Hospital pharmacies send nurses and porters on hundreds of small errands a day with medicines and samples. We lease equipment to hospitals and maintain it with our own technicians. We need an indoor delivery robot that carries these goods to the wards by itself, using corridors, ramps and lifts shared with patients.

Each robot carries up to four lots, each behind its own powered, locked door. Staff identify themselves on a touch screen while standing. Doors stay locked when power fails, but a technician with tools must still reach the goods. The robot must see people and low obstacles ahead. Touching anything at floor level must cut the drive, and so must an emergency stop that survives any single wiring fault. Staff must then be able to push the robot aside. It is wiped with disinfectant every shift.

Our 24 V charging docks stay. Each has two level, sprung contacts, 30 mm apart and centred 105 mm above the floor.

| Need | Target or limit |
|---|---|
| Volume | 300 a year |
| Width, depth | 550, 620 mm at most |
| Height; controls | 1,100 mm at most; 900 mm or higher |
| Empty mass | 60 kg at most |
| Load | 5 kg a lot, 20 kg in all |
| Box for each lot | 130 wide, 220 high, 280 mm deep |
| Speed | 1 m/s or more |
| Ramp | 1:12, loaded; holds without power |
| Lift sills and gaps | 15 mm high; 30 mm wide |
| Emergency stop, level and loaded | within 0.6 m from full speed |
| Work between charges | 9 h, moving 40% of it |
| Door opening | within 3 s, at most 100 mm ahead of the shut front |
| Closing edge on a hand | 15 N at most |
| Push or pull on a shut door | 100 N |
| Blow on the emergency stop | 150 N |
| Push of the dock's contacts | 60 N |
| Spill kept inside, standing level | 0.5 litre |

**Design reasoning**

I start with weight, because it sets the drive. At the brief's limits the robot is 60 kg with 20 kg on board. On 1:12 the slope pulls with 80 × 9.81 × 0.083 = 65 N. Two 140 mm wheels then need 65 × 0.07 / 2 = 2.3 N m each, before rolling drag. Hub motors rated at 5 N m cover that without a gearbox, and at 164 rpm they give 1.2 m/s. Each has a spring-applied brake of 4 N m, so the robot also holds on the ramp with the power off.

**Keeping the drive wheels on the floor**

Two driven wheels in the middle let the robot turn on the spot in a lift, with castors at the corners for stability. On a rigid base that layout fails at the first sill. With the front castors 15 mm up and the rear ones down, the axle rises 15 × 201 / 347 = 8.7 mm and the wheels hang. Separately sprung drive wheels would stay down, but their grip would not grow with the load.

So each drive wheel shares a rocker with a front castor. The pivot is 80 mm ahead of the axle, and the trailing castor touches the floor 66 mm further on. The wheel therefore takes 66/146, or 45%, of whatever the pivot carries, and a 20 N spring on the rocker's tail shifts a little more to it. On a 15 mm sill the rocker turns about 4.2 degrees against the chassis, which uses nearly all its downward travel before the rubber stop. The rocker turns in polymer bushes on a 16 mm steel pin, pressed into an aluminium post. Two dowels in the post's foot set the wheel's toe.

The floor plate and deck are 4 mm steel, laser-cut, 180 mm apart on turned spacers. Steel puts weight low. The battery, servo driver, computer and power board stand between them.

**Seeing out, and stopping**

A lidar on the front face would see half a circle at best. I leave a slot of about 44 mm between base and cabinet, carried by four 22 mm posts, and put the lidar in its front. It scans 240 degrees at 254 mm above the floor. Each front post, 169 mm away, hides 7.5 degrees. The skirt's rim dips to 222 mm in front to stay under the beam. One depth camera looks up past the cabinet. Another looks down through the cabinet's belly and sees the floor from about 115 mm ahead of the bumper.

The brakes together give 8 / 0.07 = 114 N at the floor. At my estimate of 54 kg empty, 74 kg loaded, the robot stops from 1.2 m/s in 1.2² × 74 / (2 × 114) = 0.47 m, plus the brakes' own delay. No bumper of sensible depth can absorb that, so I keep the bumper slim. It leads the skirt by 3 mm and serves for creeping and docking. Lidar and cameras must keep the distance at speed.

The stop button has two contacts, and each drops one of two drive relays in series. A separate button lifts the brakes while it is held, also with the relays open.

**Doors for a crowded corridor**

A plain hinged leaf about 190 mm wide would swing that far into the corridor. A roller shutter stays inside, but its grooves can't be wiped clean. I carry each leaf parallel to itself on two arms and a guide link, 114 mm between pivots. It comes out, moves 167 mm aside, and at its furthest stands 68 mm ahead of the shut front. At 48 degrees a second the 100 degree swing takes 2.1 s.

A 1 N m worm gear motor turns each upright shaft. A worm this slow can hardly be driven backward, so a hand forcing the leaf could strip it. A sprung friction clutch therefore drives the arms and slips at 0.45 N m. Where two leaves meet, the lever is 46 mm, so the edges press with 0.45 / 0.046 = 10 N.

The lock acts on the guide link. A pull of 100 N on a leaf gives 100 × 0.104 = 10.4 N m, and a bolt 72 mm along the link takes 144 N. The bolt is sprung out and drawn by a solenoid, so it fails locked. A technician draws it by its tail, behind the front belly pan for the lower doors and under the top cap for the upper ones.

**The cabinet and its skins**

Three 5 mm aluminium plates on slotted uprights carry two bins, one above the other. A sliding divider splits each into two lots. The bins are rotomoulded polyethylene: seamless, with an inward lip that a thermoforming tool could not release. The lip stands 10 mm above the floor, and 336 × 324 × 10 mm holds about a litre.

At 300 a year the large skins are 3 mm ABS, thermoformed and routed. That asks for draft, round edges and no undercuts, so ribs, bosses and hangers are bonded on. Flat metal is laser-cut with holes finished in jigs, and only the bins, the small vent cowls and the bumper get closed moulds. Hub motors, castors, door motors, solenoid bolts, sensors and screen are bought.

Motor leads have free loops so that the rockers can move. The trunk cable and those of the screen and the cabinet's camera cross the slot at the back, and the rising ones are tied to a bar behind the bins.

The base is built from the floor plate up and closed by the deck. The cabinet is then stacked on its posts: bins, doors, plates, shells and cap. The skirt goes over it all, and its hatch goes on last. Six screws free the skirt again, and the hub motors drop out below.

**Against the brief**

- Volume: the processes suit 300 a year; not costed.
- Size: met, at 500 wide, 550 deep and 987 mm high, with the buttons above 950 mm. Moving the front castors may use the depth up to 620 mm.
- Mass: 54 kg by estimate, to be weighed. Ballast and safety scanner may add 6 kg between them.
- Load and boxes: met. Each tier is laid out for 10 kg, which bends the 5 mm shelf, 368 mm between uprights, with about 5 MPa. Half a mouth is 152 by 256 mm, with 324 mm of depth. With the divider out, a wide box stands on the 21 mm high rail. A grip hole in the divider would let fingers through toward the next lot, so the divider is closed and is drawn out by a strip, 4 mm thick and 70 mm high, bonded to each face.
- Speed: met, 1.2 m/s, except down the ramp.
- Ramp: met on torque, 2.3 N m needed against 5 driving and 4 holding. Grip isn't shown: the drive tyres carry about a third of the weight, so they need a friction of about 0.26, to be tested on a wet ramp. If they slip, the rocker springs must be stiffer.
- Sills and gaps: to be tested. From a standstill, a 75 mm castor needs a push of 30 / 22.5 = 1.3 times its load to mount a 15 mm edge. With about 200 N on the loaded robot's front pair that is some 260 N, where the motors give 10 / 0.07 = 143 N rated and 257 N at their peak, so a run-up or larger castors must be worked out. The skids clear the floor by 16.5 mm, and a castor dips 3 mm in a 30 mm gap when it crosses squarely. Turning on the gap could drop a 25 mm tread in, so the castors' treads are 32 mm wide; on their rounded shoulders they sink about 2 mm. With the drive wheels on a narrow 15 mm ridge, the rockers would need about 7.3 degrees upward and have 6, so the front castors come off the floor for a moment.
- Emergency stop: 0.47 m plus delay, or 0.51 m if ballast brings the loaded robot to 80 kg; to be tested, also on wet floors. That leaves relays and brakes under 0.08 s; if they take longer, the top speed must come down. Down the 1:12 ramp, where the slope takes 65 of the brakes' 114 N, those 80 kg need nearly 1.2 m, so the computer, which feels the slope, holds the speed there to 0.7 m/s: 0.7² × 80 / (2 × 49) = 0.40 m.
- Seeing people and low obstacles: to be tested. The nearest 115 mm of floor stays unseen, so the robot is set to creep over it at every start.
- Contact stop: to be tested when creeping, also at the sides, where the two bumper switches leave a 10 mm gap. At speed it is missed: the robot pushes on for its stopping distance. A safety scanner that opens both relays itself must look out through a slit in the skirt, low enough to catch someone lying on the floor, over whom the lidar's beam passes. There is room above a front castor, but its view across the whole front has to be worked out.
- Running time: to be tested. The pack holds 24 × 25 = 600 Wh. Electronics take about 27 W, the safety scanner perhaps 4 W more, and driving adds about 54 W, including the lifted brakes. At 40% moving, 9 h need about 470 Wh, and ballast a little more, so a 20 Ah pack, with 480 Wh, would have nothing to spare. The 25 Ah take 35 cells of 5 Ah, 7 in series. They stand on 110 by 154 mm, 70 mm high, and so fit the pack's case of 140 by 200 by 100 mm under the hood.
- Doors: time and reach are met. The closing edges press with 10 N if the clutch slips as set, but a thick object behind a leaf near its furthest point could be pressed harder; both are to be tested. The door board reopens a leaf that isn't shut within 3 s.
- Push and pull: the lock is laid out for 100 N, to be tested. Near the leaf's outer edge the same force puts about 700 N on the pivots, whose lines of force lie only 22 mm apart. On an upper door, 757 mm up, a pull also gives 76 N m, while an empty robot balanced over its axle resists with about 77, and with less once it nods forward. It may tip before the lock yields, so the upper doors miss the need. The front castors must move forward, into the 70 mm of depth still free but below the belly camera's view of the floor, and ballast go low in the base; how much has to be worked out, nodding included, and it costs running time and stopping distance.
- Stop button: two bosses beside it share the 150 N at 0.6 MPa, but the 3 mm panel that bends between them is to be tested. After one wiring fault the other relay should still cut the drive, also to be tested. A short in the free-wheel button's leads could keep the brakes lifted through a stop, so the power board must heed only a fresh press at standstill, and permit no drive while it lasts.
- Dock: met on height, spacing and strength; 60 N on the upper strip bends the 3 mm steel bracket's foot with 28 MPa. The strips lie 14 mm behind the bumper's lip, so whether the dock's contacts reach them is to be tested.
- Spill: to be tested. The lip holds enough on the level, but the spill would run out through the divider rail's screw holes in the bin's floor, so a rubber ring under the rail seals each. Nose-down on the ramp only about 0.2 litre stays in.
- Disinfectant on the ABS: to be tested.

Three more weaknesses remain. A light push at the top, perhaps 40 N, nods the empty robot on its rockers; the place of their pivots and stops has to be worked out along with the castors'. The brake release needs a live battery, so with a flat one staff can't push the robot aside, and that need is missed. The brakes need a hand release too, within reach of staff; only 1 mm is free beside each brake, so its room has to be worked out. The lower shelf, 322 mm up, makes staff stoop; the buyer has yet to say whether that will do.

You should know that the model below doesn't have the new places of the front castors and of the rockers' pivots and stops, the ballast, the safety scanner or the brakes' hand release yet. All of them hold up its release.

design.py (build123d, millimetres) builds the pieces and their assembly, and ends with product, the parts list, where each made piece names the folder of its shop programs. Its other words: bodies: what moves as one, the first standing still; joins: how the copies of a body hold; joints: a tree, each at 0 in the pose drawn; stops: copies that meet at the end of a range; loops: pins that close a linkage; rolls: how it runs on the floor; springs: their two ends; order: each copy with the way it comes from, and how far; show: about six seconds of the product at work; along: threaded on before the wire is fixed; bends: pressed aside as the other moves; carries: the load of its use; yearly: how many are made in a year; spec: the ratings, loads, sizes and flows of such a product; drives: what moves each axis; tools: tool points with their payload; harnesses: wires and cables with their ends, holds and runs, cut to length. Part 1 of 4:

FILE: design.py
"""Hospital delivery robot: four powered leaves on a six-wheel differential base. Doors face -y."""
import functools
import math

from build123d import *


SIDES = (1, -1)
FOOTED = (Align.CENTER, Align.CENTER, Align.MIN)
HUNG = (Align.CENTER, Align.CENTER, Align.MAX)


def pair(x, y):
    return [(x, y), (-x, y)]


def four(x, y):
    return pair(x, -y) + pair(x, y)


def grid(centre, across, along):
    return [(centre[0] + x, centre[1] + y) for x, y in four(across / 2, along / 2)]


def polar(origin, length, angle):
    return origin[0] + length * math.cos(math.radians(angle)), origin[1] + length * math.sin(math.radians(angle))


def bearing_of(way):
    return math.degrees(math.atan2(way.Y, way.X))


def tan(angle):
    return math.tan(math.radians(angle))


# Plan of the cabinet: four bows and four corners. Sizes that end in _OUT lie so far outside it.
HALF_W = 210
HALF_D = 235
FRONT_R, CORNER_R = 1200, 85
SIDE_R = 2000
SKIN, SEAM = 3, 2

# Skirt and bumper
SKIRT_Z, SKIRT_OUT, SKIRT_DRAFT = 38, 37, 3
CREASE_Z = 176
CREASE_OUT = SKIRT_OUT - (CREASE_Z - SKIRT_Z) * tan(SKIRT_DRAFT)
NECK_Z, NECK_OUT = 204, 14
COLLAR_Z, COLLAR_OUT = 300, 7
CREASE_R, NECK_R = 16, 60
RIM_Z, SCAN_Z = 222, 254  # the rim stays under the lidar's beam for 240 degrees
RIM_SWEEP = [(-280, RIM_Z), (-224, RIM_Z), (-172, SCAN_Z - 8), (-10, SCAN_Z - 5), (90, COLLAR_Z), (280, COLLAR_Z)]
RIM_R = 110
HATCH_W, HATCH_H, HATCH_R, HATCH_Z = 112, 68, 20, 130
NOTCH_W, NOTCH_H = 28, 10
BUMPER_Z, BUMPER_LEAD = 19.5, 3  # its lip meets an obstacle so far ahead of the skirt, and closes the switch after 1.7
BUMPER_WALL, BUMPER_WEB, BUMPER_FLANGE, BUMPER_IN = 5, 2.5, 4, 8
BUMPER_BEARINGS, BUMPER_SCREW_OUT = (10, 29, 74), 17
SKID_X, SKID_H = 183, 3  # they clear a 15 mm step

# Cabinet skin
PAN_R, PAN_DRAFT = 14, 3
MID_Z, TIER = 610, 300
LEAF_Y = -188
BACK_X = 118
CAP_Z, CAP_TOP, CAP_R, CAP_DRAFT = MID_Z + TIER + SEAM / 2, 950, 34, 3
GLASS_W, GLASS_D, GLASS_R, GLASS_T = 264, 190, 55, 2
GLASS_Y, GLASS_Z, GLASS_TILT = -88, 974, 8
PLINTH_RIM, PLINTH_DRAFT, PLINTH_R = 8, 20, 6
SCREEN = Plane(Pos(0, GLASS_Y, GLASS_Z) * Rot(GLASS_TILT, 0, 0))
LCD_W, LCD_D = 226, 146  # 10.1 inch module
BUTTON_HOLE, BUTTON_Y, BUTTON_PITCH = 16.2, 110, 75  # 16 mm panel buttons
BUTTONS = [(k * BUTTON_PITCH, BUTTON_Y) for k in (0, 1, -1)]
DOCK_W, DOCK_H, DOCK_R, DOCK_Z = 100, 56, 10, 105
SONAR_X, SONAR_D = 72, 16
BOND = 0.15  # glue line

# Worm gear motor
WORM_BOX_L = 46  # gearbox length
WORM_BOX_W = 32  # gearbox width
WORM_BOX_H = 25  # gearbox height
WORM_END = 14.5  # from the shaft to the gearbox's far end
WORM_MOTOR = 24.4  # motor diameter
WORM_MOTOR_L = 31  # motor length
WORM_SHAFT = 6  # output shaft's diameter
WORM_OUT = 14  # shaft beyond the mounting face
WORM_FLAT = 5.5  # shaft across its flat
WORM_FLAT_L = 11  # length of the flat
WORM_BACK = 0  # shaft beyond the other side (0 = one shaft end)
WORM_BOSS = 10  # diameter of the bush round the shaft
WORM_BOSS_H = 0.8  # height of that bush
WORM_HX = 33  # fixing holes, along the gearbox
WORM_HY = 18  # fixing holes, across
WORM_SCREW = 3  # fixing thread, metric coarse
WORM_DEEP = 5  # depth of the thread

# Swivel castor
CASTOR_D = 75  # wheel diameter
CASTOR_W = 32  # tread width, more than a lift's gap
CASTOR_H = 100  # total height, floor to plate top
CASTOR_PL = 60  # plate length
CASTOR_PW = 60  # plate width
CASTOR_PT = 2  # plate thickness
CASTOR_HX = 48  # bolt holes apart, along the plate's length
CASTOR_HY = 48  # bolt holes apart, along its width
CASTOR_HOLE = 6.4  # bolt hole
CASTOR_OFF = 24  # axle behind the swivel axis
CASTOR_HUB = 34  # hub length, between the fork's legs
CASTOR_AXLE = 6  # riveted axle
CASTOR_T = 2  # fork sheet thickness
CASTOR_RACE = 40  # diameter of the swivel bearing
CASTOR_RH = 8  # height of the swivel bearing

# Flanged polymer bush
PIVOT_BORE = 6  # shaft diameter
PIVOT_OD = 8  # housing bore
PIVOT_L = 10  # length in all, flange included
PIVOT_FLANGE = 12  # flange diameter
PIVOT_T = 1  # flange thickness
PIVOT_CH = 0.5  # length of the lead-in outside

# Circlip DIN 471 12 x 1
CIRCLIP_T = 1  # ring thickness
CIRCLIP_LUG = 3.3  # height of the lugs, across the ring
CIRCLIP_B = 1.8  # ring's width opposite the gap
CIRCLIP_HOLE = 1.7  # plier holes
CIRCLIP_WIDE = 3.4  # width of a lug, along the ring
CIRCLIP_GROOVE = 11.5  # groove diameter
CIRCLIP_GAP = 3.3  # gap between the lugs, fitted

# Solenoid bolt
LATCH_BODY = (18, 20, 24)  # its frame
LATCH_FLANGE, LATCH_FLANGE_T, LATCH_PITCH = 36, 3, 28  # mounting flange, with two holes for M3
LATCH_D, LATCH_OUT, LATCH_STROKE, LATCH_BEVEL = 8, 12, 7, 7  # the bolt, sprung out beyond the flange
LATCH_TAIL, LATCH_KNOB = 3, 4  # its tail, by which it is drawn without power
LATCH_MONITOR = (6, 13, 7)  # its monitor contact, closed over the last 2 mm of the throw

# T-slot nut, slot 5
SLOT_THREAD = 4  # thread diameter
SLOT_L = 11.5  # length along the groove
SLOT_W = 8  # width under the lips
SLOT_B = 3.7  # thickness under the lips
SLOT_EDGE = 2.4  # height of the upright sides, above the bevels
SLOT_NECK = 4.8  # width of the rib that stands in the opening
SLOT_RIB = 0.8  # height of that rib
SLOT_END = 4  # from the thread's axis to the near end
SLOT_BALL = 2  # diameter of the sprung ball
SLOT_OUT = 0.8  # the ball stands out, pressed in by the groove's floor

# Stop button
STOP_D = 16  # threaded body in the hole
STOP_COLLAR = 20  # collar diameter
STOP_COLLAR_H = 5  # collar height
STOP_HEAD = 30  # mushroom head diameter
STOP_HEAD_H = 14  # head height
STOP_RISE = 27  # head's top above the panel
STOP_TRAVEL = 4  # travel to the latch
STOP_PANEL = SKIN  # panel thickness that it is drawn for
STOP_MAX_PANEL = 3.5  # thickest panel
STOP_NUT = 20  # fixing ring diameter
STOP_NUT_H = 4  # fixing ring height
STOP_DEEP = 28  # depth behind the panel's front, without solder tabs
STOP_BLOCK_W = 8.8  # width of one contact block
STOP_BLOCK_L = 17.8  # length of the contact blocks
STOP_BLOCKS = 2  # contact blocks side by side
STOP_TERM_W = 2.8  # solder tab's width
STOP_TERM_T = 0.5  # solder tab's thickness
STOP_TERM_L = 6  # solder tab's length

# Push button
PUSH_BARREL = 16  # barrel thread, major diameter
PUSH_HEAD = 18  # head diameter
PUSH_HEAD_H = 2  # head height
PUSH_BUTTON = 12  # button diameter
PUSH_RAISE = 0.3  # how far the button stands above the head
PUSH_TRAVEL = 2.5  # button travel
PUSH_THREAD_L = 15  # threaded length behind the panel's front
PUSH_DEPTH = 26  # depth behind the panel's front, without the tabs
PUSH_TABS = [[-4.0, 0], [0, 0], [4.0, 0]]  # tabs' places, x and y
PUSH_TAB_L = 7  # tab length
PUSH_NUT = 18  # nut across flats
PUSH_PANEL = SKIN  # panel thickness for which the nut is drawn

# Rocker switch
SWITCH_L = 31  # rim length, in front of the panel
SWITCH_W = 25  # rim width
SWITCH_RIM = 2.2  # rim thickness
SWITCH_CUT_L = 28.5  # cut-out length
SWITCH_CUT_W = 22  # cut-out width
SWITCH_PANEL_MIN = 0.8  # thinnest panel
SWITCH_PANEL_MAX = 3  # thickest panel
SWITCH_DEPTH = 17  # body depth behind the panel's front, without the tabs
SWITCH_TILT = 8  # tilt of the rocker to either side
SWITCH_TAB_W = 6.3  # width of the push-on tabs
SWITCH_TAB_L = 9  # length of the tabs
SWITCH_TABS = [[0, 0], [10, 0]]  # tabs' places, x and y

# Barrel socket 5.5 x 2.5
SOCKET_PIN = 2.45  # centre pin
SOCKET_MOUTH = 6.3  # opening for the plug
SOCKET_FLANGE = 13.8  # flange diameter
SOCKET_FLANGE_H = 2  # flange height
SOCKET_NECK = 12  # major diameter of the neck's thread
SOCKET_FLATS = 11  # across the neck's two flats
SOCKET_LEN = 14  # neck length behind the panel's front
SOCKET_DEEP = 10  # depth that the plug enters
SOCKET_PANEL = 2  # panel thickness as drawn
SOCKET_NUT = 14  # nut, across flats
SOCKET_NUT_H = 4.3  # nut height
SOCKET_TAGS = [[0, 0], [0, -4], [0, 4]]  # solder tags, as [x, y]: centre pin, sleeve, switch
SOCKET_TAG = [2.2, 0.4, 4.5]  # tag: width, thickness, length

# Loudspeaker
SPEAKER_W = 52  # frame's width, both ways
SPEAKER_DEEP = 32  # depth behind the flange
SPEAKER_CUT = 48  # cut-out
SPEAKER_PITCH = 42  # between the screw holes, both ways
SPEAKER_HOLE = 3.4  # screw hole
SPEAKER_TRAY = 18  # basket depth
SPEAKER_MAG = 40  # magnet diameter
SPEAKER_MAG_T = 8  # magnet thickness
SPEAKER_MAG_ID = 20  # magnet's hole
SPEAKER_PLATE = 3  # thickness of each steel plate at the magnet

# Fan
FAN_S = 60  # side of the square frame
FAN_T = 25  # depth of the frame
FAN_P = 50  # pitch of the four screw holes
FAN_HOLE = 4.3  # screw hole
FAN_FL = 4  # thickness of each of the two flanges
FAN_BORE = 57  # air duct's inner diameter
FAN_HUB = 31  # rotor hub's diameter
FAN_BLADES = 7  # blades
FAN_ARMS = 3  # struts that hold the motor
FAN_ARM = 3  # depth of the struts
FAN_WIRE = 1.2  # lead's outer diameter

# Chassis
FLOOR_Z, STEEL, FLOOR_OUT = 31, 4, 28
FLOOR_TOP = FLOOR_Z + STEEL
SPACER_D, SPACER_L, THREAD_L = 16, 180, 15
SPACERS = four(205, 88)
DECK_Z, DECK_OUT = FLOOR_TOP + SPACER_L, 6
DECK_TOP = DECK_Z + STEEL
CASTOR_X, FRONT_CASTOR_Y, REAR_CASTOR_Y = 145, -170, 177
CASTORS = pair(CASTOR_X, FRONT_CASTOR_Y) + pair(CASTOR_X, REAR_CASTOR_Y)
CASTOR_ROOM, CASTOR_SWAY, CASTOR_PAD = 64, 14, 66
BRACKET_T, BRACKET_RIM = 10, 10  # arms and brackets stay under 100 MPa at a knock of 1400 N
BRACKET_TOP = CASTOR_H + BRACKET_T
PILLARS, STRUTS = pair(92, 228) + pair(198, 124) + pair(92, 124), pair(104, 212)  # below and above the rear brackets
BLOCK_W, BLOCK_D, BLOCK_H, BLOCK_SCREW = 20, 24, 20, 18
BLOCK_RELIEF, SKIRT_SCREW_H, SKIRT_THREAD = 9, 4.5, 9  # the bumper's lip swings in under the relief
BLOCK_BEARINGS = [21.5, 68.5, 111.5, 158.5, 201.5, 338.5, 248.5, 291.5]
SKIRT_SCREWS = 6  # at the sides and the back; the last two blocks only back the front
COVER_OUT, COVER_GAP = 8.4, (306, 346, 12)
COVER_GAP_Y = 31
COVER_SCREWS = four(192, 30)
FILM_T = 0.5
COWL_D, COWL_WALL, COWL_KERB, COWL_H, COWL_POST, COWL_ROOF, COWL_EAVES = 80, 2, 5, 15, 10, 92, 2.6
POSTS, POST_D = four(167, 120), 22

# Drive wheels and their suspension
# Each drive wheel shares a rocker with a front castor. So it stays down on a sill, and its grip grows with the payload.
TRACK, WHEEL_D, TYRE_W, HUB_W = 380, 140, 46, 54
WHEEL_ROOM, BUMPER_ROOM = 5, 3  # round the hub, in the floor plate and in the bumper's flange
AXLE_Z = WHEEL_D / 2
AXLE_D, AXLE_FLATS, AXLE_END = 15, 12, 110  # the hub motor's axle
CORE_D, CORE_W, CORE_SLOTS = 92, 34, 24  # its wound core
BRAKE_D, BRAKE_L, BRAKE_SUNK = 71, 19, 5
ROCKER_X, ROCKER_Y, ROCKER_Z = 132, -80, 84
ROCK_DOWN, ROCK_UP, DROOP, RISE = 4.5, 6, 10, 13.5  # degrees, and mm at the stop rings
ROCKER_BUSH = (16, 18, 12, 24)  # bore, outside, length, flange
ROCKER_CIRCLIP = (15.2, 3.7, 2.2)  # DIN 471 16: groove, lugs, width
ROCKER_PLAY, ROCKER_HEAD, ROCKER_HEAD_T, ROCKER_TIP = 0.2, 20, 2, 3
ROD_Y, ROD_D, ROD_HOLE = 42, 10, 18
RODS = pair(ROCKER_X, ROD_Y)
RING_T, RING_D, RING_BORE = 3, 23, ROD_D - 0.6
CARRIER_W, CARRIER_FRONT, CARRIER_REAR = 32, -104, 60
CARRIER_Z, CARRIER_TOP = FLOOR_TOP + RING_T + DROOP, CASTOR_H
CARRIER_L, CARRIER_H = CARRIER_REAR - CARRIER_FRONT, CARRIER_TOP - CARRIER_Z
ARM_SCREWS = pair(7, -96) + pair(7, -40)
JOURNAL_D, JOURNAL_L = ROCKER_BUSH[0] - 0.04, CARRIER_W + 2 * (PIVOT_T + ROCKER_PLAY)
PILLOW_W, PILLOW_D = 20, 40  # the post that carries the rocker's pin
PILLOW_X = ROCKER_X - (JOURNAL_L + PILLOW_W) / 2
PILLOW_TAPS = [(0, 8), (0, -8)]
PILLOW_SCREWS = [p for _, y in PILLOW_TAPS for p in pair(PILLOW_X, ROCKER_Y + y)]
PILLOW_DOWELS, DOWEL_D, DOWEL_L, DOWEL_DEEP = [(0, 16), (0, -16)], 4, 12, 9  # they set the rocker's toe
DOWEL_SEAT, DOWEL_HOLE = DOWEL_D - 0.01, DOWEL_D + 0.1  # tight in the post, free in the floor plate
FLOOR_DOWELS = [p for _, y in PILLOW_DOWELS for p in pair(PILLOW_X, ROCKER_Y + y)]
FLOOR_SCREWS, DECK_SCREWS = SPACERS + RODS + PILLARS + PILLOW_SCREWS, SPACERS + RODS + STRUTS + PILLOW_SCREWS
CLAMP_L, CLAMP_T, CLAMP_GAP = 48, 12, 0.5
CLAMP_Z = AXLE_Z - AXLE_FLATS / 2 - CLAMP_T
CLAMP_SCREWS = four(7, 15)
SHOULDER, AXLE_NUT = TRACK / 2 - ROCKER_X - CARRIER_W / 2, 4
RECESS_L, RECESS_H = CLAMP_L + 2, CLAMP_Z + CLAMP_T + CLAMP_GAP - CARRIER_Z
SEAT_W, SEAT_H = AXLE_D + 0.1, AXLE_Z + AXLE_FLATS / 2 - CARRIER_Z
CLAMP_THREAD = 17
MOTOR_WINDOWS = [(TRACK / 2 - AXLE_END + 6, CLAMP_L + 4, 5), (SHOULDER + 2, BRAKE_D + 5, 4)]  # the hub motor drops out below
GUIDE_D, GUIDE_FLANGE, GUIDE_T, GUIDE_BORE = 22, 30, 3, 10.5
GUIDE_L = DECK_Z - CARRIER_TOP - RISE - RING_T
SPRING_D, SPRING_WIRE, SPRING_COILS = 29, 2, 12
SPRING_L = DECK_Z - GUIDE_T - CARRIER_TOP
SPRING_FREE = SPRING_L + 29  # 0.69 N/mm, so 20 N, which shifts load from the castor to the tyre

# Cabinet frame
PLATE, PLATE_OUT, CLEAR = 5, -6.4, 288
BOTTOM_Z, MIDDLE_Z, TOP_Z = (MID_Z - PLATE / 2 + k * (CLEAR + PLATE) for k in (-1, 0, 1))
PLATE_WINDOWS, PLATE_WINDOW = pair(102, -15) + pair(102, 85), (94, 80, 15)
UPRIGHTS, UPRIGHT_W, UPRIGHT_L = four(184, 140), 20, 2 * CLEAR + PLATE  # profile 20 x 20, slot 5
GROOVE_W, GROOVE_LIP, GROOVE_DEEP = 5, 1.8, 6.3
ANGLE_LEG, ANGLE_T, ANGLE_L, ANGLE_HOLE = 22, 3, 18, 14
CLINCH_D, CLINCH_SHANK, CLINCH_H = 7.9, 5.4, 2  # self-clinching nut M4
LINER_W, LINER_H, LINER_D, LINER_R, LINER_Y = 342, CLEAR - 6, 330, 14, -138  # the moulding strays by 3; foam pads take that up
LINER_LIP, LIP_R = 13, 8  # the lip keeps a litre of spilt liquid in
LINER_PAD, LINER_PAD_T, LINER_PADS = (290, 12, 3), 8, [(0, -120), (0, 170)]  # squeezed by a quarter
RAIL_Y, RAIL_L, RAIL_BASE, RAIL_H, RAIL_W = LINER_Y + 10, 300, 11, 21, 12
RAIL_MOUTH, RAIL_FLARE = 10, 20
RAIL_SCREWS, PEG_HOLE = [(0, RAIL_Y + 30), (0, RAIL_Y + RAIL_L - 30)], 7.3  # their heads peg the liner to its plate
RAIL_RING = (8, 5, 1.1)  # O-ring 5 x 1.5, squeezed: it seals a screw hole in the bin's floor
DIVIDER_T, DIVIDER_Y, DIVIDER_PLAY = 4, -222, 0.3
DIVIDER_GRIP, GRIP_IN = (10, 70, 3), 28  # as thick as the divider, the strips pass the leaves' ribs
DIVIDER_L, DIVIDER_H = LINER_Y + LINER_D - SKIN - 0.5 - DIVIDER_Y, LINER_H - 2 * (SKIN + RAIL_BASE) - 3
PAN_POST, PAN_SPLIT = 45, -25
PAN_Z = BOTTOM_Z - PAN_POST - SKIN
PAN_SCREWS = pair(112, -208) + pair(135, -70) + pair(165, 0) + pair(110, 185)
SHELL_BEARINGS = [22, -22, 158, 202, 72, 108]  # right, left and back shell
HANGER_L, HANGER_REACH, HANGER_DROP, HANGER_HOLE = 30, 26, 24, 17
TONGUE_Z, TONGUE_H = MID_Z - TIER - 8, 36
BOSS_D, BOSS_X, BOSS_Y = 14, 124, 150
BOSS_TIP = SCREEN.from_local_coords((BOSS_X, 0, -GLASS_T - SKIN - BOND))
CAP_STUDS, CAP_SLIDE = pair(BOSS_X, BOSS_TIP.Y), 8  # the cap's front slides back into two keyholes
CAP_STUD, CAP_STUD_SUNK = (5, 6, 9, 4), 0.7  # shoulder screw M4: shoulder and head, across and long
CAP_SCREWS, CAP_HOLE = pair(BOSS_X, BOSS_Y) + pair(34, BUTTON_Y), 6  # the last two bosses take a blow on the stop button
FRONT_BOSS_L, REAR_BOSS_L = BOSS_TIP.Z - TOP_Z - PLATE, CAP_TOP - SKIN - BOND - TOP_Z - PLATE
INSERT_D, INSERT_L, INSERT_HOLE = 5, 8, 11
TRUNK, TRUNK_D = (0, 180), 32  # the bus plug passes
PAN_H = MID_Z - TIER - SEAM / 2 - PAN_Z
PAN_HOLES = [(POST_D + 2, POSTS), (TRUNK_D, [TRUNK]), (5, PAN_SCREWS)]
RISER_Y, RISER_X, RISER_NOTCH, LACING_D = 208, 17, 14, 10
WASHER_T = 0.8
LACING = [(0, RISER_Y)]

# Doors, drawn for the right side; heights count from the plate that carries the motor
SHAFT, LEAF_PIN, GUIDE_SHIFT = Vector(174, -166), Vector(70, -212), Vector(-40, 6)
GUIDE_PIVOT, GUIDE_PIN = SHAFT + GUIDE_SHIFT, LEAF_PIN + GUIDE_SHIFT
ELBOW = SHAFT + Vector(-36, 1)
SWING = 100
SHAFT_D, SHAFT_H, SHAFT_L = 12, 0.8, 285.5
MOTOR_BORE_L, BUSH_BORE_L = 9, 10
ARM_T, ARM_W, ARM_HUB, RIB_T, FOOT_T, FLOAT, END_PLAY = 8, 14, 20, 8, 10, 0.1, 0.5
LINK_H = PIVOT_T + FLOAT
FOOT_H = 2 * LINK_H + ARM_T
RIB_H, ARM_H = FOOT_H + FOOT_T, LINK_H + FOOT_T
RIB_HEIGHTS = (RIB_H, CLEAR - RIB_H - RIB_T)
ARM_HEIGHTS = [h - RIB_H + ARM_H for h in RIB_HEIGHTS]
STILE_L = RIB_HEIGHTS[1] - RIB_H - RIB_T
PIN_TIGHT, PIN_D, PIN_L = 0.03, PIVOT_BORE - 0.04, 13
CLIP_D, CLIP_AT, CLIP_W = 5, PIVOT_L + END_PLAY, 0.75  # groove for DIN 6799 5
ARM_BUSH = (SHAFT_D, 14, 7, 20)  # bore, outside, length, flange

# The shaft drives the arms through a friction clutch that slips at 0.45 N m: 10 N between the leaves' edges, and under half of
# the gearbox's rating, whichever way a hand forces a leaf. A solenoid bolt locks the shut guide link against its stop.
TIE_D, TIE_R, TIE_SEAT, TIE_TIGHT, TIE_L = 12, 20, 10, 0.04, ARM_HEIGHTS[1] - ARM_H - ARM_T
TIE = SHAFT + (ELBOW - SHAFT).normalized() * TIE_R
CLUTCH_D, CLUTCH_T, LINING_T = 25, 8, 1
CLUTCH_H = ARM_H - LINING_T - CLUTCH_T
SET_SCREW_H, SET_SCREW_L = CLUTCH_H + CLUTCH_T / 2, 10
SHAFT_SEAL = (17, SHAFT_D + 0.2, 3)
SHIM_D, SHIM_T = 18, 1  # DIN 988
COIL_D, COIL_WIRE, COIL_TURNS, COIL_L, COIL_FREE = 17, 2, 4, 17, 25.5  # 12 N/mm, so 100 N
COIL_H = ARM_HEIGHTS[1] + ARM_T + PIVOT_T + SHIM_T
CIRCLIP_H, CIRCLIP_SLOT = COIL_H + COIL_L + SHIM_T, 1.1  # groove for DIN 471 12
GROOVE_H = CIRCLIP_H + CIRCLIP_T - CIRCLIP_SLOT
SLEEVE_D, SLEEVE_WALL, SLEEVE_L = 22, 1.6, 27.5
LINK_WAY = (LEAF_PIN - SHAFT).normalized()
LINK_STOPS = [  # heads of M4 cap screws: shut, open
    GUIDE_PIVOT + Vector(along, way * (ARM_W + 7) / 2).rotate(Axis.Z, bearing_of(LINK_WAY) + a)
    for along, way, a in ((85, -1, 0), (48, 1, SWING))
]
LATCH_TURN = bearing_of(LINK_WAY) + 90
LATCH = GUIDE_PIVOT + LINK_WAY * 72 + Vector((ARM_W + LATCH_D) / 2 + 0.3, 0).rotate(Axis.Z, LATCH_TURN)
LATCH_SCREWS = [LATCH + LINK_WAY * s * LATCH_PITCH / 2 for s in SIDES]
MOTOR_TURN, REED_TURN = -40, -12
MOTOR_SCREWS = [SHAFT + Vector(p).rotate(Axis.Z, MOTOR_TURN) for p in grid((WORM_END - WORM_BOX_L / 2, 0), WORM_HX, WORM_HY)]
MAGNET_ARM = LINK_WAY * 44
MAGNET = GUIDE_PIVOT + MAGNET_ARM
REED_SHIFT = Vector(-6, 0).rotate(Axis.Z, REED_TURN)  # a pole over the middle of a reed would not close it
REEDS = [GUIDE_PIVOT + MAGNET_ARM.rotate(Axis.Z, a) + REED_SHIFT for a in (0, SWING)]  # shut, open
REED_L, REED_H, REED_HOLES = 23, 6, pair(7, 7)
REED_SCREWS = [at + Vector(p).rotate(Axis.Z, REED_TURN) for at in REEDS for p in REED_HOLES]
SEAL_L, SEAL_BEAD, SEAL_PRESS = 204, 2.6, 0.6
DOORS = [(side, up) for up in SIDES for side in SIDES]  # up: 1 in the lower tier, whose motors lie below it
DOOR_NAMES = ["lower right", "lower left", "upper right", "upper left"]

# Electrics
SHEET, HEAVY_SHEET = 2, 3
BATTERY, BATTERY_Y, PAD_T = (140, 200, 100), 98, 5
PAD, PAD_Y = (80, 130, 5), 75
HOOD_Z, HOOD_W, HOOD_END, HOOD_LIP = FLOOR_TOP + BATTERY[2] + 0.7 * PAD_T, 130, 150, 20
LEG_Y, LEG_L, LEG_FOOT, BATTERY_PLAY = 62, 100, 22, 0.5
HOOD_SCREWS = grid((0, LEG_Y), BATTERY[0] + 32, LEG_L - 24)
LEAD_Z = 108
COMPUTER, COMPUTER_Y = (120, 100, 36), 85
COMPUTER_Z = HOOD_Z + HEAVY_SHEET
COMPUTER_SCREWS = grid((0, COMPUTER_Y), 100, COMPUTER[1] + 10)
DRIVER, DRIVER_Y = (140, 90, 32), -160
DRIVER_SCREWS = grid((0, DRIVER_Y), 128, DRIVER[1] + 11)
TRAY_POST, TRAY_T, TRAY, TRAY_Y = 50, 3, (164, 126, 6), -156
TRAY_Z = FLOOR_TOP + SHEET + TRAY_POST
BOARD_T, STANDOFF = 1.6, 6
POWER_BOARD, POWER_Y = (160, 100), -145
POWER_HOLES = four(75, 45) + [(0, -45), (-12, 8)]
POWER_Z = TRAY_Z + TRAY_T + STANDOFF
DOOR_BOARD, DOOR_BOARD_Y = (100, 70), -75
DOOR_BOARD_HOLES = four(45, 30)
PANEL_Y, PANEL_W, PANEL_H, PANEL_FOOT, PANEL_FOOT_W = 252, 132, 138, 28, 120
PANEL_SCREWS = pair(36, 18)
SWITCH_AT, SOCKET_AT = (-16, HATCH_Z), (22, HATCH_Z)
HATCH_MAGNETS, HATCH_GAP = grid((0, HATCH_Z), 88, 46), 0.6
DOCK_BRACKET_W, DOCK_BRACKET_H = 170, 105
INSULATOR, INSULATOR_T, INSULATOR_SCREWS = (110, 66, 4), 6, four(47, 25)
STRIP_L, STRIP_W, STRIP_T, STRIP_PITCH, STUD_X = 80, 12, 3, 30, 25  # the dock's two horizontal electrodes
LIDAR_Y, LIDAR_W, LIDAR_PITCH = -145, 74, 56
SENSOR_SCREWS = grid((0, LIDAR_Y), LIDAR_PITCH, LIDAR_PITCH)
# Each depth camera sees 58 degrees, from level onward. The one on the deck looks up past the cabinet; the one in the belly pan
# looks down past the skirt, and sees the floor from 115 mm ahead of the bumper.
CAMERA, CAMERA_PITCH, CAMERA_TILT = (80, 20, 20), 45, 29
UP_CAMERA_Y, DOWN_CAMERA_Y, CAMERA_POST = -197, -205, 20
CRADLE_T, CRADLE_W, CRADLE_H, CRADLE_HOLE = 1.5, 66, 22, 12.2
CRADLE_FOOT, CRADLE_FOOT_Y, CRADLE_SCREW_X = (104, 12, 2), -14, 46
CRADLE_BACK = Rot(90 - CAMERA_TILT, 0, 0)
UP_CAMERA_SCREWS, DOWN_CAMERA_SCREWS = (pair(CRADLE_SCREW_X, y + CRADLE_FOOT_Y) for y in (UP_CAMERA_Y, DOWN_CAMERA_Y))
PORTHOLE, PORTHOLE_Y, PORTHOLE_H = (92, 48, 8), -222, 7.5  # in the front pan's underside
LEAD_HOLE, LEAD_HOLE_D = (53, -124), 20  # the camera's plug passes
SPEAKERS, FAN_AT = pair(100, -12), (0, 95)
MOUNT_W, MOUNT_H = 19, 5
POWER_SOCKETS = {
    "J1": (-55, 40), "J2": (-14, 40), "J3": (38, 40), "J4": (66, 24), "J5": (58, 41), "J6": (50, 8), "J7": (-60, 2), "J8": (-60, 18),
    "J9": (72, -10), "J10": (-14, -4), "J11": (52, -42), "J12": (-72, -22), "J13": (50, 24)
}
SOCKET_PEGS = [(POWER_SOCKETS["J2"][0] + 3.18, POWER_SOCKETS["J2"][1] + s * 6.17) for s in SIDES]  # Mega-Fit header
DOOR_SOCKETS = {"J1": (-18, 28), "J2": (18, 28), "J3": (22, -28), "J4": (-22, -28), "J5": (43, 4)}
MOUTHS = {
    "USB-A": (13, 5.5, 12), "USB-C": (9, 3.3, 7), "JST PH 2": (6, 4.7, 4.5), "JST PH 7": (16, 4.7, 4.5), "JST XH 5": (15, 6, 5),
    "Micro-Fit 2x2": (7.2, 7.2, 6), "XT60": (15.8, 8.4, 8), "MR30": (12, 5.8, 6), "SMA": (6.4, 6.4, 5)
}
PORT_H = 13  # sockets of the computer and the driver: kind and x
COMPUTER_PORTS = {
    "left speaker": ("JST PH 2", -52), "lidar": ("USB-A", -8), "supply": ("Micro-Fit 2x2", 12), "up camera": ("USB-A", 32),
    "right speaker": ("JST PH 2", 52)
}
REAR_PORTS = {"left aerial": ("SMA", -48), "down camera": ("USB-C", -22), "display": ("USB-C", 0), "right aerial": ("SMA", 48)}
DRIVER_PORTS = {
    "left phases": ("MR30", -52), "left encoder": ("JST PH 7", -36), "left brake": ("JST PH 2", -23), "supply": ("XT60", -9),
    "CAN": ("JST XH 5", 10), "right brake": ("JST PH 2", 23), "right encoder": ("JST PH 7", 36), "right phases": ("MR30", 52)
}
AERIALS, AERIAL_STUD, AERIAL_STUD_L = pair(72, 178), 6.35, 12  # SMA bulkhead jack, 1/4-36
DISPLAY_PORT = (22, 48, -18)
BUS_NETS = ["DOOR24", "GND", "LOGIC24", "GND", "CANH", "CANL", "STOP_B", "STOP_A"]
BUTTON_NETS = ["LOGIC24", "STOP_A", "STOP_B", "GND", "KEY_POWER", "GND", "KEY_FREE", "GND"]


def door_nets(channel):
    return [f"{channel}_PLUS", f"{channel}_MINUS", f"{channel}_SHUT", "GND", f"{channel}_OPEN", "GND", "DOOR24", f"{channel}_LATCH"]


# The skin


@functools.cache
def corner_centre():
    """The centre of the corner that is tangent to the front bow and the side bow."""
    x, y = HALF_W - CORNER_R, HALF_D - CORNER_R
    for _ in range(20):
        x = HALF_W - SIDE_R + math.sqrt((SIDE_R - CORNER_R) ** 2 - y * y)
        y = HALF_D - FRONT_R + math.sqrt((FRONT_R - CORNER_R) ** 2 - x * x)
    return Vector(x, y)


def back_y(x, out=0):
    return HALF_D - FRONT_R + math.sqrt((FRONT_R + out) ** 2 - x * x)


def on_plan(bearing, out=0):
    """The point of the plan that lies at that bearing from its middle."""
    way, c = Vector(polar((0, 0), 1, bearing)), corner_centre()
    ray, side, front = Vector(abs(way.X), abs(way.Y)), Vector(HALF_W - SIDE_R, 0), Vector(0, HALF_D - FRONT_R)
    reach = [
        ray.dot(centre) + math.sqrt(max((r + out) ** 2 - ray.cross(centre).Z ** 2, 0))
        for centre, r in ((side, SIDE_R), (front, FRONT_R), (c, CORNER_R))
    ]
    arc = 0 if (c - side).cross(ray * reach[0] - c).Z < 0 else 1 if (c - front).cross(ray * reach[1] - c).Z > 0 else 2
    return polar((0, 0), reach[arc], bearing)


def outline(out=0):
    """The plan, so far outside the cabinet's skin."""
    c = corner_centre()
    s, m, f = (c + way.normalized() * (CORNER_R + out) for way in (c - Vector(HALF_W - SIDE_R, 0), Vector(1, 1), c - Vector(0, HALF_D - FRONT_R)))
    half = [(s.X, -s.Y), (HALF_W + out, 0), (s.X, s.Y), (m.X, m.Y), (f.X, f.Y), (0, HALF_D + out), (-f.X, f.Y), (-m.X, m.Y)]
    points = half + [(-x, -y) for x, y in half] + half[:1]
    return Wire([Edge.make_three_point_arc(*points[k:k + 3]) for k in range(0, 16, 2)])


def plan(out=0):
    return Face(outline(out))


def flare(inset=0, top=COLLAR_Z):
    """The skirt's upright section on the right side, from its hem up to top."""
    lean = (NECK_OUT - COLLAR_OUT) / (COLLAR_Z - NECK_Z)
    step = inset * tan(17)  # the inner face turns a little lower than the outer
    rows = [(SKIRT_OUT, SKIRT_Z), (CREASE_OUT, CREASE_Z - step), (NECK_OUT, NECK_Z - step), (NECK_OUT - lean * (top - NECK_Z), top)]
    return [(HALF_W + out - inset, z) for out, z in rows]


def skirt_ring(outer, inner):
    """A ring between two sections, swept round the plan."""
    with BuildPart() as ring:
        with BuildSketch(Plane.XZ) as section:
            Polygon(*outer, *inner[::-1], align=None)
            for rows in (r for r in (outer, inner) if len(r) > 2):
                inset = HALF_W + SKIRT_OUT - rows[0][0]
                for point, radius in ((rows[1], CREASE_R - inset), (rows[2], NECK_R + inset)):
                    fillet(section.vertices().sort_by_distance(point)[0], radius)
        sweep(path=outline())
    return ring.part


def above_rim():
    """Seen from the side: what is trimmed off the skirt."""
    with BuildSketch(mode=Mode.PRIVATE) as waste:
        Polygon(*RIM_SWEEP, (RIM_SWEEP[-1][0], COLLAR_Z + 40), (RIM_SWEEP[0][0], COLLAR_Z + 40), align=None)
        fillet([waste.vertices().sort_by_distance(p)[0] for p in RIM_SWEEP[1:-1]], RIM_R)
    return waste.sketch


def hatch_opening():
    with BuildSketch(mode=Mode.PRIVATE) as opening:
        with Locations((0, HATCH_Z)):
            RectangleRounded(HATCH_W, HATCH_H, HATCH_R)
        with Locations((0, HATCH_Z - HATCH_H / 2)):
            SlotOverall(NOTCH_W, 2 * NOTCH_H)
        fillet([opening.vertices().sort_by_distance(p)[0] for p in pair(NOTCH_W / 2, HATCH_Z - HATCH_H / 2)], 1)
    return opening.sketch


def dock_openings():
    with BuildSketch(mode=Mode.PRIVATE) as openings:
        with Locations((0, DOCK_Z)):
            RectangleRounded(DOCK_W, DOCK_H, DOCK_R)
        with Locations(*pair(SONAR_X, DOCK_Z)):
            Circle(SONAR_D / 2 + 2)
    return openings.sketch


def make_skirt():
    with BuildPart() as skirt:
        add(skirt_ring(flare(), flare(SKIN)))
        extrude(Plane.YZ * above_rim(), amount=2 * HALF_W, both=True, mode=Mode.SUBTRACT)
        extrude(Plane.XZ * hatch_opening(), amount=2 * HALF_D, mode=Mode.SUBTRACT)
        extrude(Plane.XZ * dock_openings(), amount=-2 * HALF_D, mode=Mode.SUBTRACT)
        with Locations(*skirt_screws()):
            Hole(2.5, 2 * SKIN)
    return skirt.part


def dish(height, radius, draft, inset):
    """A drafted body on the plan, standing on z = 0, with a rounded top edge."""
    with BuildPart() as body:
        extrude(plan(-inset), amount=height - inset, taper=draft)
        fillet(body.edges().group_by(Axis.Z)[-1], radius - inset)
    return body.part


@functools.cache
def cap_body(inset):
    with BuildPart() as plinth:
        sink = 46
        grow = PLINTH_RIM + sink * tan(PLINTH_DRAFT) - inset
        with BuildSketch(SCREEN.offset(-sink)):
            RectangleRounded(GLASS_W + 2 * grow, GLASS_D + 2 * grow, GLASS_R + grow)
        extrude(amount=sink - inset - GLASS_T, taper=PLINTH_DRAFT)
        fillet(plinth.faces().sort_by(Axis(SCREEN.origin, SCREEN.z_dir))[-1].edges(), PLINTH_R - inset)
    with BuildPart() as body:
        with Locations((0, 0, CAP_Z)):
            add(dish(CAP_TOP - CAP_Z, CAP_R, CAP_DRAFT, inset))
        add(plinth.part)
        shelf = body.faces().filter_by(Plane.XY).sort_by(Axis.Z)[-1]
        fillet(shelf.inner_wires()[0].edges(), PLINTH_R - 1 + inset)
    return body.part


def cap_window():
    with BuildSketch(mode=Mode.PRIVATE) as window:
        RectangleRounded(LCD_W + 2, LCD_D + 2, 11)
    return window.sketch


def make_top_cap():
    with BuildPart() as cap:
        add(cap_body(0))
        add(cap_body(SKIN), mode=Mode.SUBTRACT)
        extrude(SCREEN * cap_window(), amount=-3 * SKIN, mode=Mode.SUBTRACT)
        with Locations(*[(x, y, CAP_TOP) for x, y in BUTTONS]):
            Hole(BUTTON_HOLE / 2)
        with Locations(*[(x, y, CAP_TOP) for x, y in CAP_SCREWS]):
            Hole(CAP_HOLE / 2)
    return cap.part


def wall_strip(left, right, near, far, height):
    """The part of the cabinet's wall that lies within these limits, centred on z = 0."""
    with BuildPart() as strip:
        with BuildSketch():
            add(plan())
            add(plan(-SKIN), mode=Mode.SUBTRACT)
            with Locations((left, near)):
                Rectangle(right - left, far - near, align=Align.MIN, mode=Mode.INTERSECT)
        extrude(amount=height / 2, both=True)
    return strip.part


def make_leaf():
    return wall_strip(SEAM / 2, HALF_W, -2 * HALF_D, LEAF_Y, TIER - SEAM)


def liner_body(inset=0):
    """The bin, front on z = 0 and back below it."""
    with BuildPart() as body:
        with BuildSketch(Plane.XY.offset(-inset)):
            RectangleRounded(LINER_W - 2 * inset, LINER_H - 2 * inset, LINER_R - inset)
        extrude(amount=2 * inset - LINER_D)
        fillet(body.edges().group_by(Axis.Z)[0], LINER_R - 2 - inset)
        fillet(body.edges().group_by(Axis.Z)[-1], LIP_R - inset)
    return body.part


def liner_mouth():
    with BuildSketch(mode=Mode.PRIVATE) as opening:
        RectangleRounded(LINER_W - 2 * LINER_LIP, LINER_H - 2 * LINER_LIP, 10)
    return opening.sketch


def make_liner():
    with BuildPart() as liner:
        add(liner_body())
        add(liner_body(SKIN), mode=Mode.SUBTRACT)
        extrude(liner_mouth(), amount=-2 * SKIN, mode=Mode.SUBTRACT)
        with Locations(*[Pos(x, 0, LINER_Y - y) * Rot(90, 0, 0) for x, y in RAIL_SCREWS]):
            Hole(2.25)
    return liner.part


def make_liner_pad():
    return flat(RectangleRounded(*LINER_PAD), LINER_PAD_T)


def make_side_shell():
    return wall_strip(BACK_X + SEAM / 2, 2 * HALF_W, LEAF_Y + SEAM, 2 * HALF_D, 2 * TIER - SEAM)


def make_back_shell():
    return wall_strip(SEAM / 2 - BACK_X, BACK_X - SEAM / 2, 0, 2 * HALF_D, 2 * TIER - SEAM)


def pan_openings(front):
    """The front half has slots for its posts, so that it draws out forward and bares the lower door drives."""
    with BuildSketch(mode=Mode.PRIVATE) as openings:
        for d, spots in PAN_HOLES:
            with Locations(*[p for p in spots if (p[1] < PAN_SPLIT) == front]):
                Circle(d / 2)
        if front:
            add([bar(Vector(p), Vector(p[0], PAN_SPLIT), POST_D + 2) for p in POSTS[:2]])
    return openings.sketch


def belly_pan(front):
    """Bottom up, as it is formed."""
    with BuildPart() as pan:
        add(dish(PAN_H, PAN_R, PAN_DRAFT, 0))
        add(dish(PAN_H, PAN_R, PAN_DRAFT, SKIN), mode=Mode.SUBTRACT)
        split(bisect_by=Plane((0, PAN_SPLIT, 0), z_dir=(0, -1 if front else 1, 0)).offset(SEAM / 2))
        extrude(pan_openings(front), amount=PAN_H, mode=Mode.SUBTRACT)
        if front:
            with BuildSketch(Plane.XY.offset(PAN_H)):
                with Locations((0, PORTHOLE_Y)):
                    RectangleRounded(*PORTHOLE)
            extrude(amount=-PORTHOLE_H, mode=Mode.SUBTRACT)
    return pan.part


def make_front_pan():
    return belly_pan(True)


def make_rear_pan():
    return belly_pan(False)


def make_hatch():
    """A flush lid; four posts carry the magnets that hold it to the steel service panel."""
    with BuildPart() as hatch:
        add(skirt_ring(flare(), flare(SKIN)))
        with BuildSketch(Plane.XZ):
            with Locations((0, HATCH_Z)):
                RectangleRounded(HATCH_W - 2 * HATCH_GAP, HATCH_H - 2 * HATCH_GAP, HATCH_R - HATCH_GAP)
        extrude(amount=2 * HALF_D, mode=Mode.INTERSECT)
        for x, z in HATCH_MAGNETS:
            reach = back_y(x, SKIRT_OUT - (z - SKIRT_Z) * tan(SKIRT_DRAFT) - SKIN / 2) - PANEL_Y
            with Locations(Plane.XZ.offset(PANEL_Y)), Locations((x, z)):
                Cylinder(5.5, reach, align=FOOTED)
                Cylinder(3.1, 3, align=FOOTED, mode=Mode.SUBTRACT)
    return hatch.part


def castor_openings():
    """The front castors sway with their rockers; the rear ones only swivel."""
    with BuildSketch(mode=Mode.PRIVATE) as openings:
        with Locations(*CASTORS[:2]):
            SlotCenterToCenter(CASTOR_SWAY, 2 * CASTOR_ROOM, 90)
        with Locations(*CASTORS[2:]):
            Circle(CASTOR_ROOM)
    return openings.sketch


def wheel_openings(room):
    with BuildSketch(mode=Mode.PRIVATE) as openings:
        with Locations(*pair(TRACK / 2, 0)):
            RectangleRounded(HUB_W + 2 * room, WHEEL_D + 2 * room, 8)
    return openings.sketch


def bumper_screws():
    return [p for bearing in BUMPER_BEARINGS for p in four(*on_plan(bearing, BUMPER_SCREW_OUT))]


def make_bumper():
    """The front half; the rear half is the same piece turned round. Its lip hinges on the thin web at the bottom."""
    nose, inner, top = HALF_W + SKIRT_OUT + BUMPER_LEAD, HALF_W + SKIRT_OUT - BUMPER_WALL, SKIRT_Z - 1
    edge, web, under = HALF_W + FLOOR_OUT, BUMPER_Z + BUMPER_WEB, FLOOR_Z - BUMPER_FLANGE
    with BuildPart() as bumper:
        with BuildSketch(Plane.XZ) as section:
            Polygon(
                (nose - 4, BUMPER_Z), (nose, under), (nose, top), (inner + 0.5, top), (inner, web), (edge + 0.5, web), (edge, FLOOR_Z),
                (HALF_W + BUMPER_IN, FLOOR_Z), (HALF_W + BUMPER_IN, under), (edge - 3, under), (edge - 2.5, BUMPER_Z), align=None
            )
            fillet(section.vertices().sort_by_distance((nose, under))[0], 10)
        sweep(path=outline())
        c = corner_centre()
        skid_r = CORNER_R + SKIRT_OUT - 4.5
        turn = math.degrees(math.asin((SKID_X - c.X) / skid_r))
        with BuildSketch(Plane.XY.offset(BUMPER_Z)):  # wear skids
            with Locations(*[Location((s * SKID_X, -c.Y - skid_r * math.cos(math.radians(turn))), s * turn) for s in SIDES]):
                SlotOverall(20, 3.8)
        extrude(amount=-SKID_H)
        with Locations((0, -0.25)):
            Box(3 * HALF_W, 2 * HALF_D, 4 * SKIRT_Z, align=(Align.CENTER, Align.MIN, Align.CENTER), mode=Mode.SUBTRACT)
        extrude(castor_openings(), amount=SKIRT_Z, mode=Mode.SUBTRACT)
        extrude(wheel_openings(BUMPER_ROOM), amount=SKIRT_Z, mode=Mode.SUBTRACT)
        with Locations(*block_screws()):
            Hole(4.5)
        with Locations(*bumper_screws()):
            Hole(2.25)
    return bumper.part


def make_contact_strip():
    """A ribbon switch between each bumper half and the floor plate's edge"""
    with BuildPart() as strip:
        with BuildSketch():
            add(plan(SKIRT_OUT - BUMPER_WALL - 0.3))
            add(plan(FLOOR_OUT + 0.1), mode=Mode.SUBTRACT)
            with Locations((0, -5)):
                Rectangle(3 * HALF_W, 2 * HALF_D, align=(Align.CENTER, Align.MAX), mode=Mode.INTERSECT)
        extrude(amount=STEEL)
    return strip.part


def on_wall(bearing, out, z):
    """A place on the plan: x points out through the wall, y up."""
    along = Vector(on_plan(bearing - 0.01, out)) - Vector(on_plan(bearing + 0.01, out))
    return Plane((*on_plan(bearing, out), z), Vector(0, 0, 1).cross(along), along).location


def skirt_blocks():
    bow = BLOCK_W ** 2 / 8 / FRONT_R
    out = SKIRT_OUT - SKIN - bow - (FLOOR_TOP + BLOCK_H / 2 - SKIRT_Z) * tan(SKIRT_DRAFT)
    return [on_wall(b, out, FLOOR_TOP + BLOCK_H / 2) * Rot(-90, 0, 0) for b in BLOCK_BEARINGS]


def block_screws():
    return [tuple((place * Pos(-BLOCK_SCREW, 0)).position)[:2] for place in skirt_blocks()]


def block_face():
    """Where the skirt's screw enters a block, with z square to the skirt."""
    return Rot(0, -SKIRT_DRAFT, 0) * Pos(0, 0, SKIRT_SCREW_H) * Rot(0, 90, 0)


def skirt_screws():
    return [place * block_face() * Pos(0, 0, SKIN + 0.05) for place in skirt_blocks()[:SKIRT_SCREWS]]


def hangers():
    return [on_wall(b, -SKIN - BOND, TOP_Z + PLATE) for b in SHELL_BEARINGS]


def hanger_screws():
    return [tuple((place * Pos(-HANGER_HOLE, 0)).position)[:2] for place in hangers()]


def block_section():
    top, lean = BLOCK_H / 2, tan(SKIRT_DRAFT)
    with BuildSketch(mode=Mode.PRIVATE) as section:
        Polygon(
            (-BLOCK_D, -top), (-BLOCK_RELIEF, -top), ((top - BLOCK_RELIEF) * lean, BLOCK_RELIEF - top), (-top * lean, top), (-BLOCK_D, top),
            align=None
        )
    return section.sketch


def make_skirt_block():
    with BuildPart() as block:
        extrude(Plane.XZ * block_section(), amount=BLOCK_W / 2, both=True)
        with Locations((-BLOCK_SCREW, 0)):
            Hole(2)
        with Locations(block_face()):
            Hole(2, SKIRT_THREAD)
    return block.part


def angle_section(reach, drop):
    """An angle whose upright leg lies against x = 0 and whose level leg rests on y = 0."""
    with BuildSketch(mode=Mode.PRIVATE) as section:
        Polygon((0, ANGLE_T), (-reach, ANGLE_T), (-reach, 0), (-ANGLE_T, 0), (-ANGLE_T, ANGLE_T - drop), (0, ANGLE_T - drop), align=None)
        fillet(section.vertices(), 0.4)
    return section.sketch


def make_shell_hanger():
    with BuildPart() as hanger:
        extrude(angle_section(HANGER_REACH, HANGER_DROP), amount=HANGER_L / 2, both=True)
        with Locations(Pos(-HANGER_HOLE, 0) * Rot(90, 0, 0)):
            Hole(2.5)
    return hanger.part


def tongue_section():
    with BuildSketch(mode=Mode.PRIVATE) as section:
        Polygon((0, TONGUE_H), (-ANGLE_T, TONGUE_H), (-ANGLE_T, 0), (-1.5, 0), (0, 7), align=None)
    return section.sketch


def make_shell_tongue():
    """Drops between the bottom plate's edge and the belly pan's rim."""
    with BuildPart() as tongue:
        extrude(tongue_section(), amount=HANGER_L / 2, both=True)
    return tongue.part


def make_front_boss():
    with BuildPart() as boss:
        Cylinder(BOSS_D / 2, FRONT_BOSS_L + BOSS_D, align=FOOTED)
        split(bisect_by=Plane(Pos(0, 0, FRONT_BOSS_L) * Rot(GLASS_TILT, 0, 0)), keep=Keep.BOTTOM)
        Hole(INSERT_D / 2, INSERT_HOLE)
    return boss.part


def make_rear_boss():
    """A pin through the cap's screw hole sets it for bonding."""
    return tube(BOSS_D, CAP_HOLE, REAR_BOSS_L)


def flat(shape, thickness, *holes):
    """A plate of that outline, with (diameter, places) for each kind of hole."""
    with BuildPart() as plate:
        with BuildSketch():
            add(shape)
            for d, spots in holes:
                with Locations(*spots):
                    Circle(d / 2, mode=Mode.SUBTRACT)
        extrude(amount=thickness)
    return plate.part

def sensor_room():
    """What the lidar and the camera ahead of it take of the deck."""
    front, rear = UP_CAMERA_Y + CRADLE_FOOT_Y, LIDAR_Y + LIDAR_W / 2 + 2
    with BuildSketch(mode=Mode.PRIVATE) as room:
        with Locations((0, (front + rear) / 2)):
            RectangleRounded(CAMERA[0] + 4, rear - front, 4)
        with Locations((0, front)):
            RectangleRounded(CRADLE_FOOT[0] + 2, CRADLE_FOOT[1] + 2, 3)
    return room.sketch


def make_slot_cover():
    with BuildSketch() as cover:
        add(plan(COVER_OUT))
        with Locations((0, COVER_GAP_Y)):
            RectangleRounded(*COVER_GAP, mode=Mode.SUBTRACT)  # the deck film lies here
        add(sensor_room(), mode=Mode.SUBTRACT)
        with Locations(*[(x - math.copysign(10, x), y) for x, y in POSTS]):
            SlotCenterToCenter(20, POST_D + 2, mode=Mode.SUBTRACT)
        with Locations(*[(x, y - 5) for x, y in STRUTS]):
            SlotCenterToCenter(10, 12, 90, mode=Mode.SUBTRACT)
    return flat(cover.sketch, SKIN, (12, SPACERS), (3.4, COVER_SCREWS))


def make_deck_film():
    """Self-adhesive, it seals the deck's hand holes; it is matt black against glare in the lidar."""
    with BuildSketch() as film:
        with Locations((0, COVER_GAP_Y)):
            RectangleRounded(COVER_GAP[0] - 1, COVER_GAP[1] - 1, COVER_GAP[2])
        add([sensor_room(), bar(Vector(LEAD_HOLE), Vector(0, LIDAR_Y), LEAD_HOLE_D + 7)], mode=Mode.SUBTRACT)
    return flat(film.sketch, FILM_T, (COWL_D + 1, SPEAKERS + [FAN_AT]), (13, RODS + PILLOW_SCREWS + AERIALS), (TRUNK_D + 7, [TRUNK]))


def cowl_bore():
    radius = COWL_D / 2 - COWL_WALL
    return Cone(radius, radius - COWL_H * tan(1), COWL_H + COWL_EAVES - COWL_WALL, align=FOOTED, mode=Mode.PRIVATE)


def make_vent_cowl():
    """Its kerb is bonded to the deck round the fan or a loudspeaker, and its roof sheds drips."""
    with BuildPart() as cowl:
        Cylinder(COWL_D / 2, COWL_H, align=FOOTED)
        with Locations((0, 0, COWL_H)):
            Cylinder(COWL_ROOF / 2, COWL_EAVES, align=FOOTED)
        fillet(cowl.edges().sort_by(Axis.Z)[-1], COWL_WALL / 2)
        add(cowl_bore(), mode=Mode.SUBTRACT)
        for s in SIDES:
            with BuildSketch(Plane.YZ.offset(s * COWL_POST / 2)):
                with Locations(*pair((COWL_ROOF + COWL_POST) / 2, COWL_KERB)):
                    Rectangle(COWL_ROOF, COWL_H - COWL_KERB, align=(Align.CENTER, Align.MIN))
            extrude(amount=COWL_ROOF / 2, dir=(s, 0, 0), taper=-0.75, mode=Mode.SUBTRACT)
    return cowl.part


# The chassis


def panel_screws():
    return [(x, s * (y - PANEL_Y)) for s in SIDES for x, y in PANEL_SCREWS]


def make_floor_plate():
    with BuildSketch() as floor:
        add(plan(FLOOR_OUT))
        add(wheel_openings(WHEEL_ROOM), mode=Mode.SUBTRACT)
        for window in MOTOR_WINDOWS:
            with Locations(*pair((TRACK - window[0]) / 2, 0)):
                RectangleRounded(*window, mode=Mode.SUBTRACT)
        add(castor_openings(), mode=Mode.SUBTRACT)
    return flat(
        floor.sketch, STEEL, (6.6, FLOOR_SCREWS), (4.5, block_screws()), (4, HOOD_SCREWS + DRIVER_SCREWS + panel_screws() + bumper_screws()),
        (DOWEL_HOLE, FLOOR_DOWELS)
    )


def speaker_screws():
    return [p for at in SPEAKERS for p in grid(at, SPEAKER_PITCH, SPEAKER_PITCH)]


def make_deck():
    with BuildSketch() as deck:
        add(plan(DECK_OUT))
        with Locations((0, -25)):
            RectangleRounded(70, 100, 12, mode=Mode.SUBTRACT)  # hand hole over the plugs
        with Locations(*pair(95, 93)):
            RectangleRounded(50, 104, 12, mode=Mode.SUBTRACT)
        with Locations(FAN_AT):
            for k, length in enumerate((30, 48, 54, 54, 48, 30)):
                with Locations((0, 10 * k - 25)):
                    SlotOverall(length, 6, mode=Mode.SUBTRACT)  # the fan's grille
    return flat(
        deck.sketch, STEEL, (6.6, DECK_SCREWS + POSTS + AERIALS), (SPEAKER_CUT, SPEAKERS), (TRUNK_D, [TRUNK]),
        (LEAD_HOLE_D, [LEAD_HOLE, (0, LIDAR_Y)]), (3.4, SENSOR_SCREWS), (3, COVER_SCREWS + UP_CAMERA_SCREWS + speaker_screws()),
        (4, grid(FAN_AT, FAN_P, FAN_P))
    )


def pillar(d, length):
    """A round bar, tapped M6 at both ends."""
    with BuildPart() as bar:
        Cylinder(d / 2, length, align=FOOTED)
        chamfer(bar.edges().filter_by(GeomType.CIRCLE), 0.5)
        with Locations(Pos(0, 0, length), Rot(180, 0, 0)):
            CounterSinkHole(3, 3.2, THREAD_L, 90)
    return bar.part


def make_spacer():
    return pillar(SPACER_D, SPACER_L)


def make_guide_rod():
    """Carries the spring's guide and the stop rings; the rocker passes it without touching."""
    return pillar(ROD_D, SPACER_L)


def make_castor_pillar():
    return pillar(SPACER_D, CASTOR_H - FLOOR_TOP)


def make_deck_strut():
    return pillar(SPACER_D, DECK_Z - BRACKET_TOP)


def make_slot_post():
    return pillar(POST_D, BOTTOM_Z - DECK_TOP)


def folded(middle, thickness):
    """The section of a sheet whose middle runs through these points at right angles; the inner radius is one thickness."""
    points = [Vector(p) for p in middle]
    lefts = [Vector(0, 0, thickness / 2).cross((b - a).normalized()) for a, b in zip(points, points[1:])]
    shifts = [lefts[0], *(a + b for a, b in zip(lefts, lefts[1:])), lefts[-1]]
    with BuildSketch(mode=Mode.PRIVATE) as section:
        Polygon(*[p - s for p, s in zip(points, shifts)], *[p + s for p, s in zip(points, shifts)][::-1], align=None)
        for p, s, a, b in zip(points[1:], shifts[1:], lefts, lefts[1:]):
            inward = s * math.copysign(1, a.cross(b).Z)
            fillet(section.vertices().sort_by_distance(p + inward)[0], thickness)
            fillet(section.vertices().sort_by_distance(p - inward)[0], 2 * thickness)
    return section.sketch


def make_castor_bracket():
    """A bridge over the right rear castor, on three pillars; on the left it is turned over."""
    (inner, rear), (outer, front) = PILLARS[0], PILLARS[2]
    x, y = (v + CASTOR_PAD / 2 for v in CASTORS[2])
    rim = BRACKET_RIM
    with BuildSketch() as bracket:
        Polygon(
            (inner - rim, front - rim), (outer + rim, front - rim), (outer + rim, front + rim), (x, y), (inner + rim, rear + rim),
            (inner - rim, rear + rim), align=None
        )
        fillet(bracket.vertices(), rim)
    return flat(bracket.sketch, BRACKET_T, (6.6, PILLARS[::2] + STRUTS[:1]), (6, grid(CASTORS[2], CASTOR_HX, CASTOR_HY)))


def make_castor_arm():
    """The right rocker's front half; on the left it is turned over."""
    (x, y), pad = CASTORS[0], CASTOR_PAD / 2
    inner, outer, tail = ROCKER_X - CARRIER_W / 2, ROCKER_X + CARRIER_W / 2, ARM_SCREWS[-1][1] + BRACKET_RIM
    with BuildSketch() as arm:
        Polygon(
            (x - pad, y - pad), (x + pad, y - pad), (x + pad, ROCKER_Y - 10), (outer, tail - 20), (outer, tail), (inner, tail),
            (inner, CARRIER_FRONT - 10), (x - pad, y + pad), align=None
        )
        fillet(arm.vertices(), 8)
    return flat(arm.sketch, BRACKET_T, (6.6, [(ROCKER_X + u, v) for u, v in ARM_SCREWS]), (6, grid(CASTORS[0], CASTOR_HX, CASTOR_HY)))


def make_wheel_carrier():
    with BuildPart() as carrier:
        with Locations((0, CARRIER_FRONT + CARRIER_L / 2)):
            Box(CARRIER_W, CARRIER_L, CARRIER_H, align=FOOTED)
        with Locations(Pos(0, ROCKER_Y, ROCKER_Z - CARRIER_Z) * Rot(0, 90, 0)):
            Hole(ROCKER_BUSH[1] / 2)  # H7 for the bushes
        chamfer(carrier.edges().filter_by(GeomType.CIRCLE), 0.5)
        with Locations((0, ROD_Y)):
            Hole(ROD_HOLE / 2)
        Box(CARRIER_W, RECESS_L, RECESS_H, align=FOOTED, mode=Mode.SUBTRACT)
        Box(CARRIER_W, SEAT_W, SEAT_H, align=FOOTED, mode=Mode.SUBTRACT)  # takes the hub motor's flatted 15 mm axle
        with Locations(*[(x, y, RECESS_H) for x, y in CLAMP_SCREWS]):
            Cylinder(3, CLAMP_THREAD, align=FOOTED, mode=Mode.SUBTRACT)
        with Locations(*[(x, y, CARRIER_H) for x, y in ARM_SCREWS]):
            Hole(3, CLAMP_THREAD)
    return carrier.part
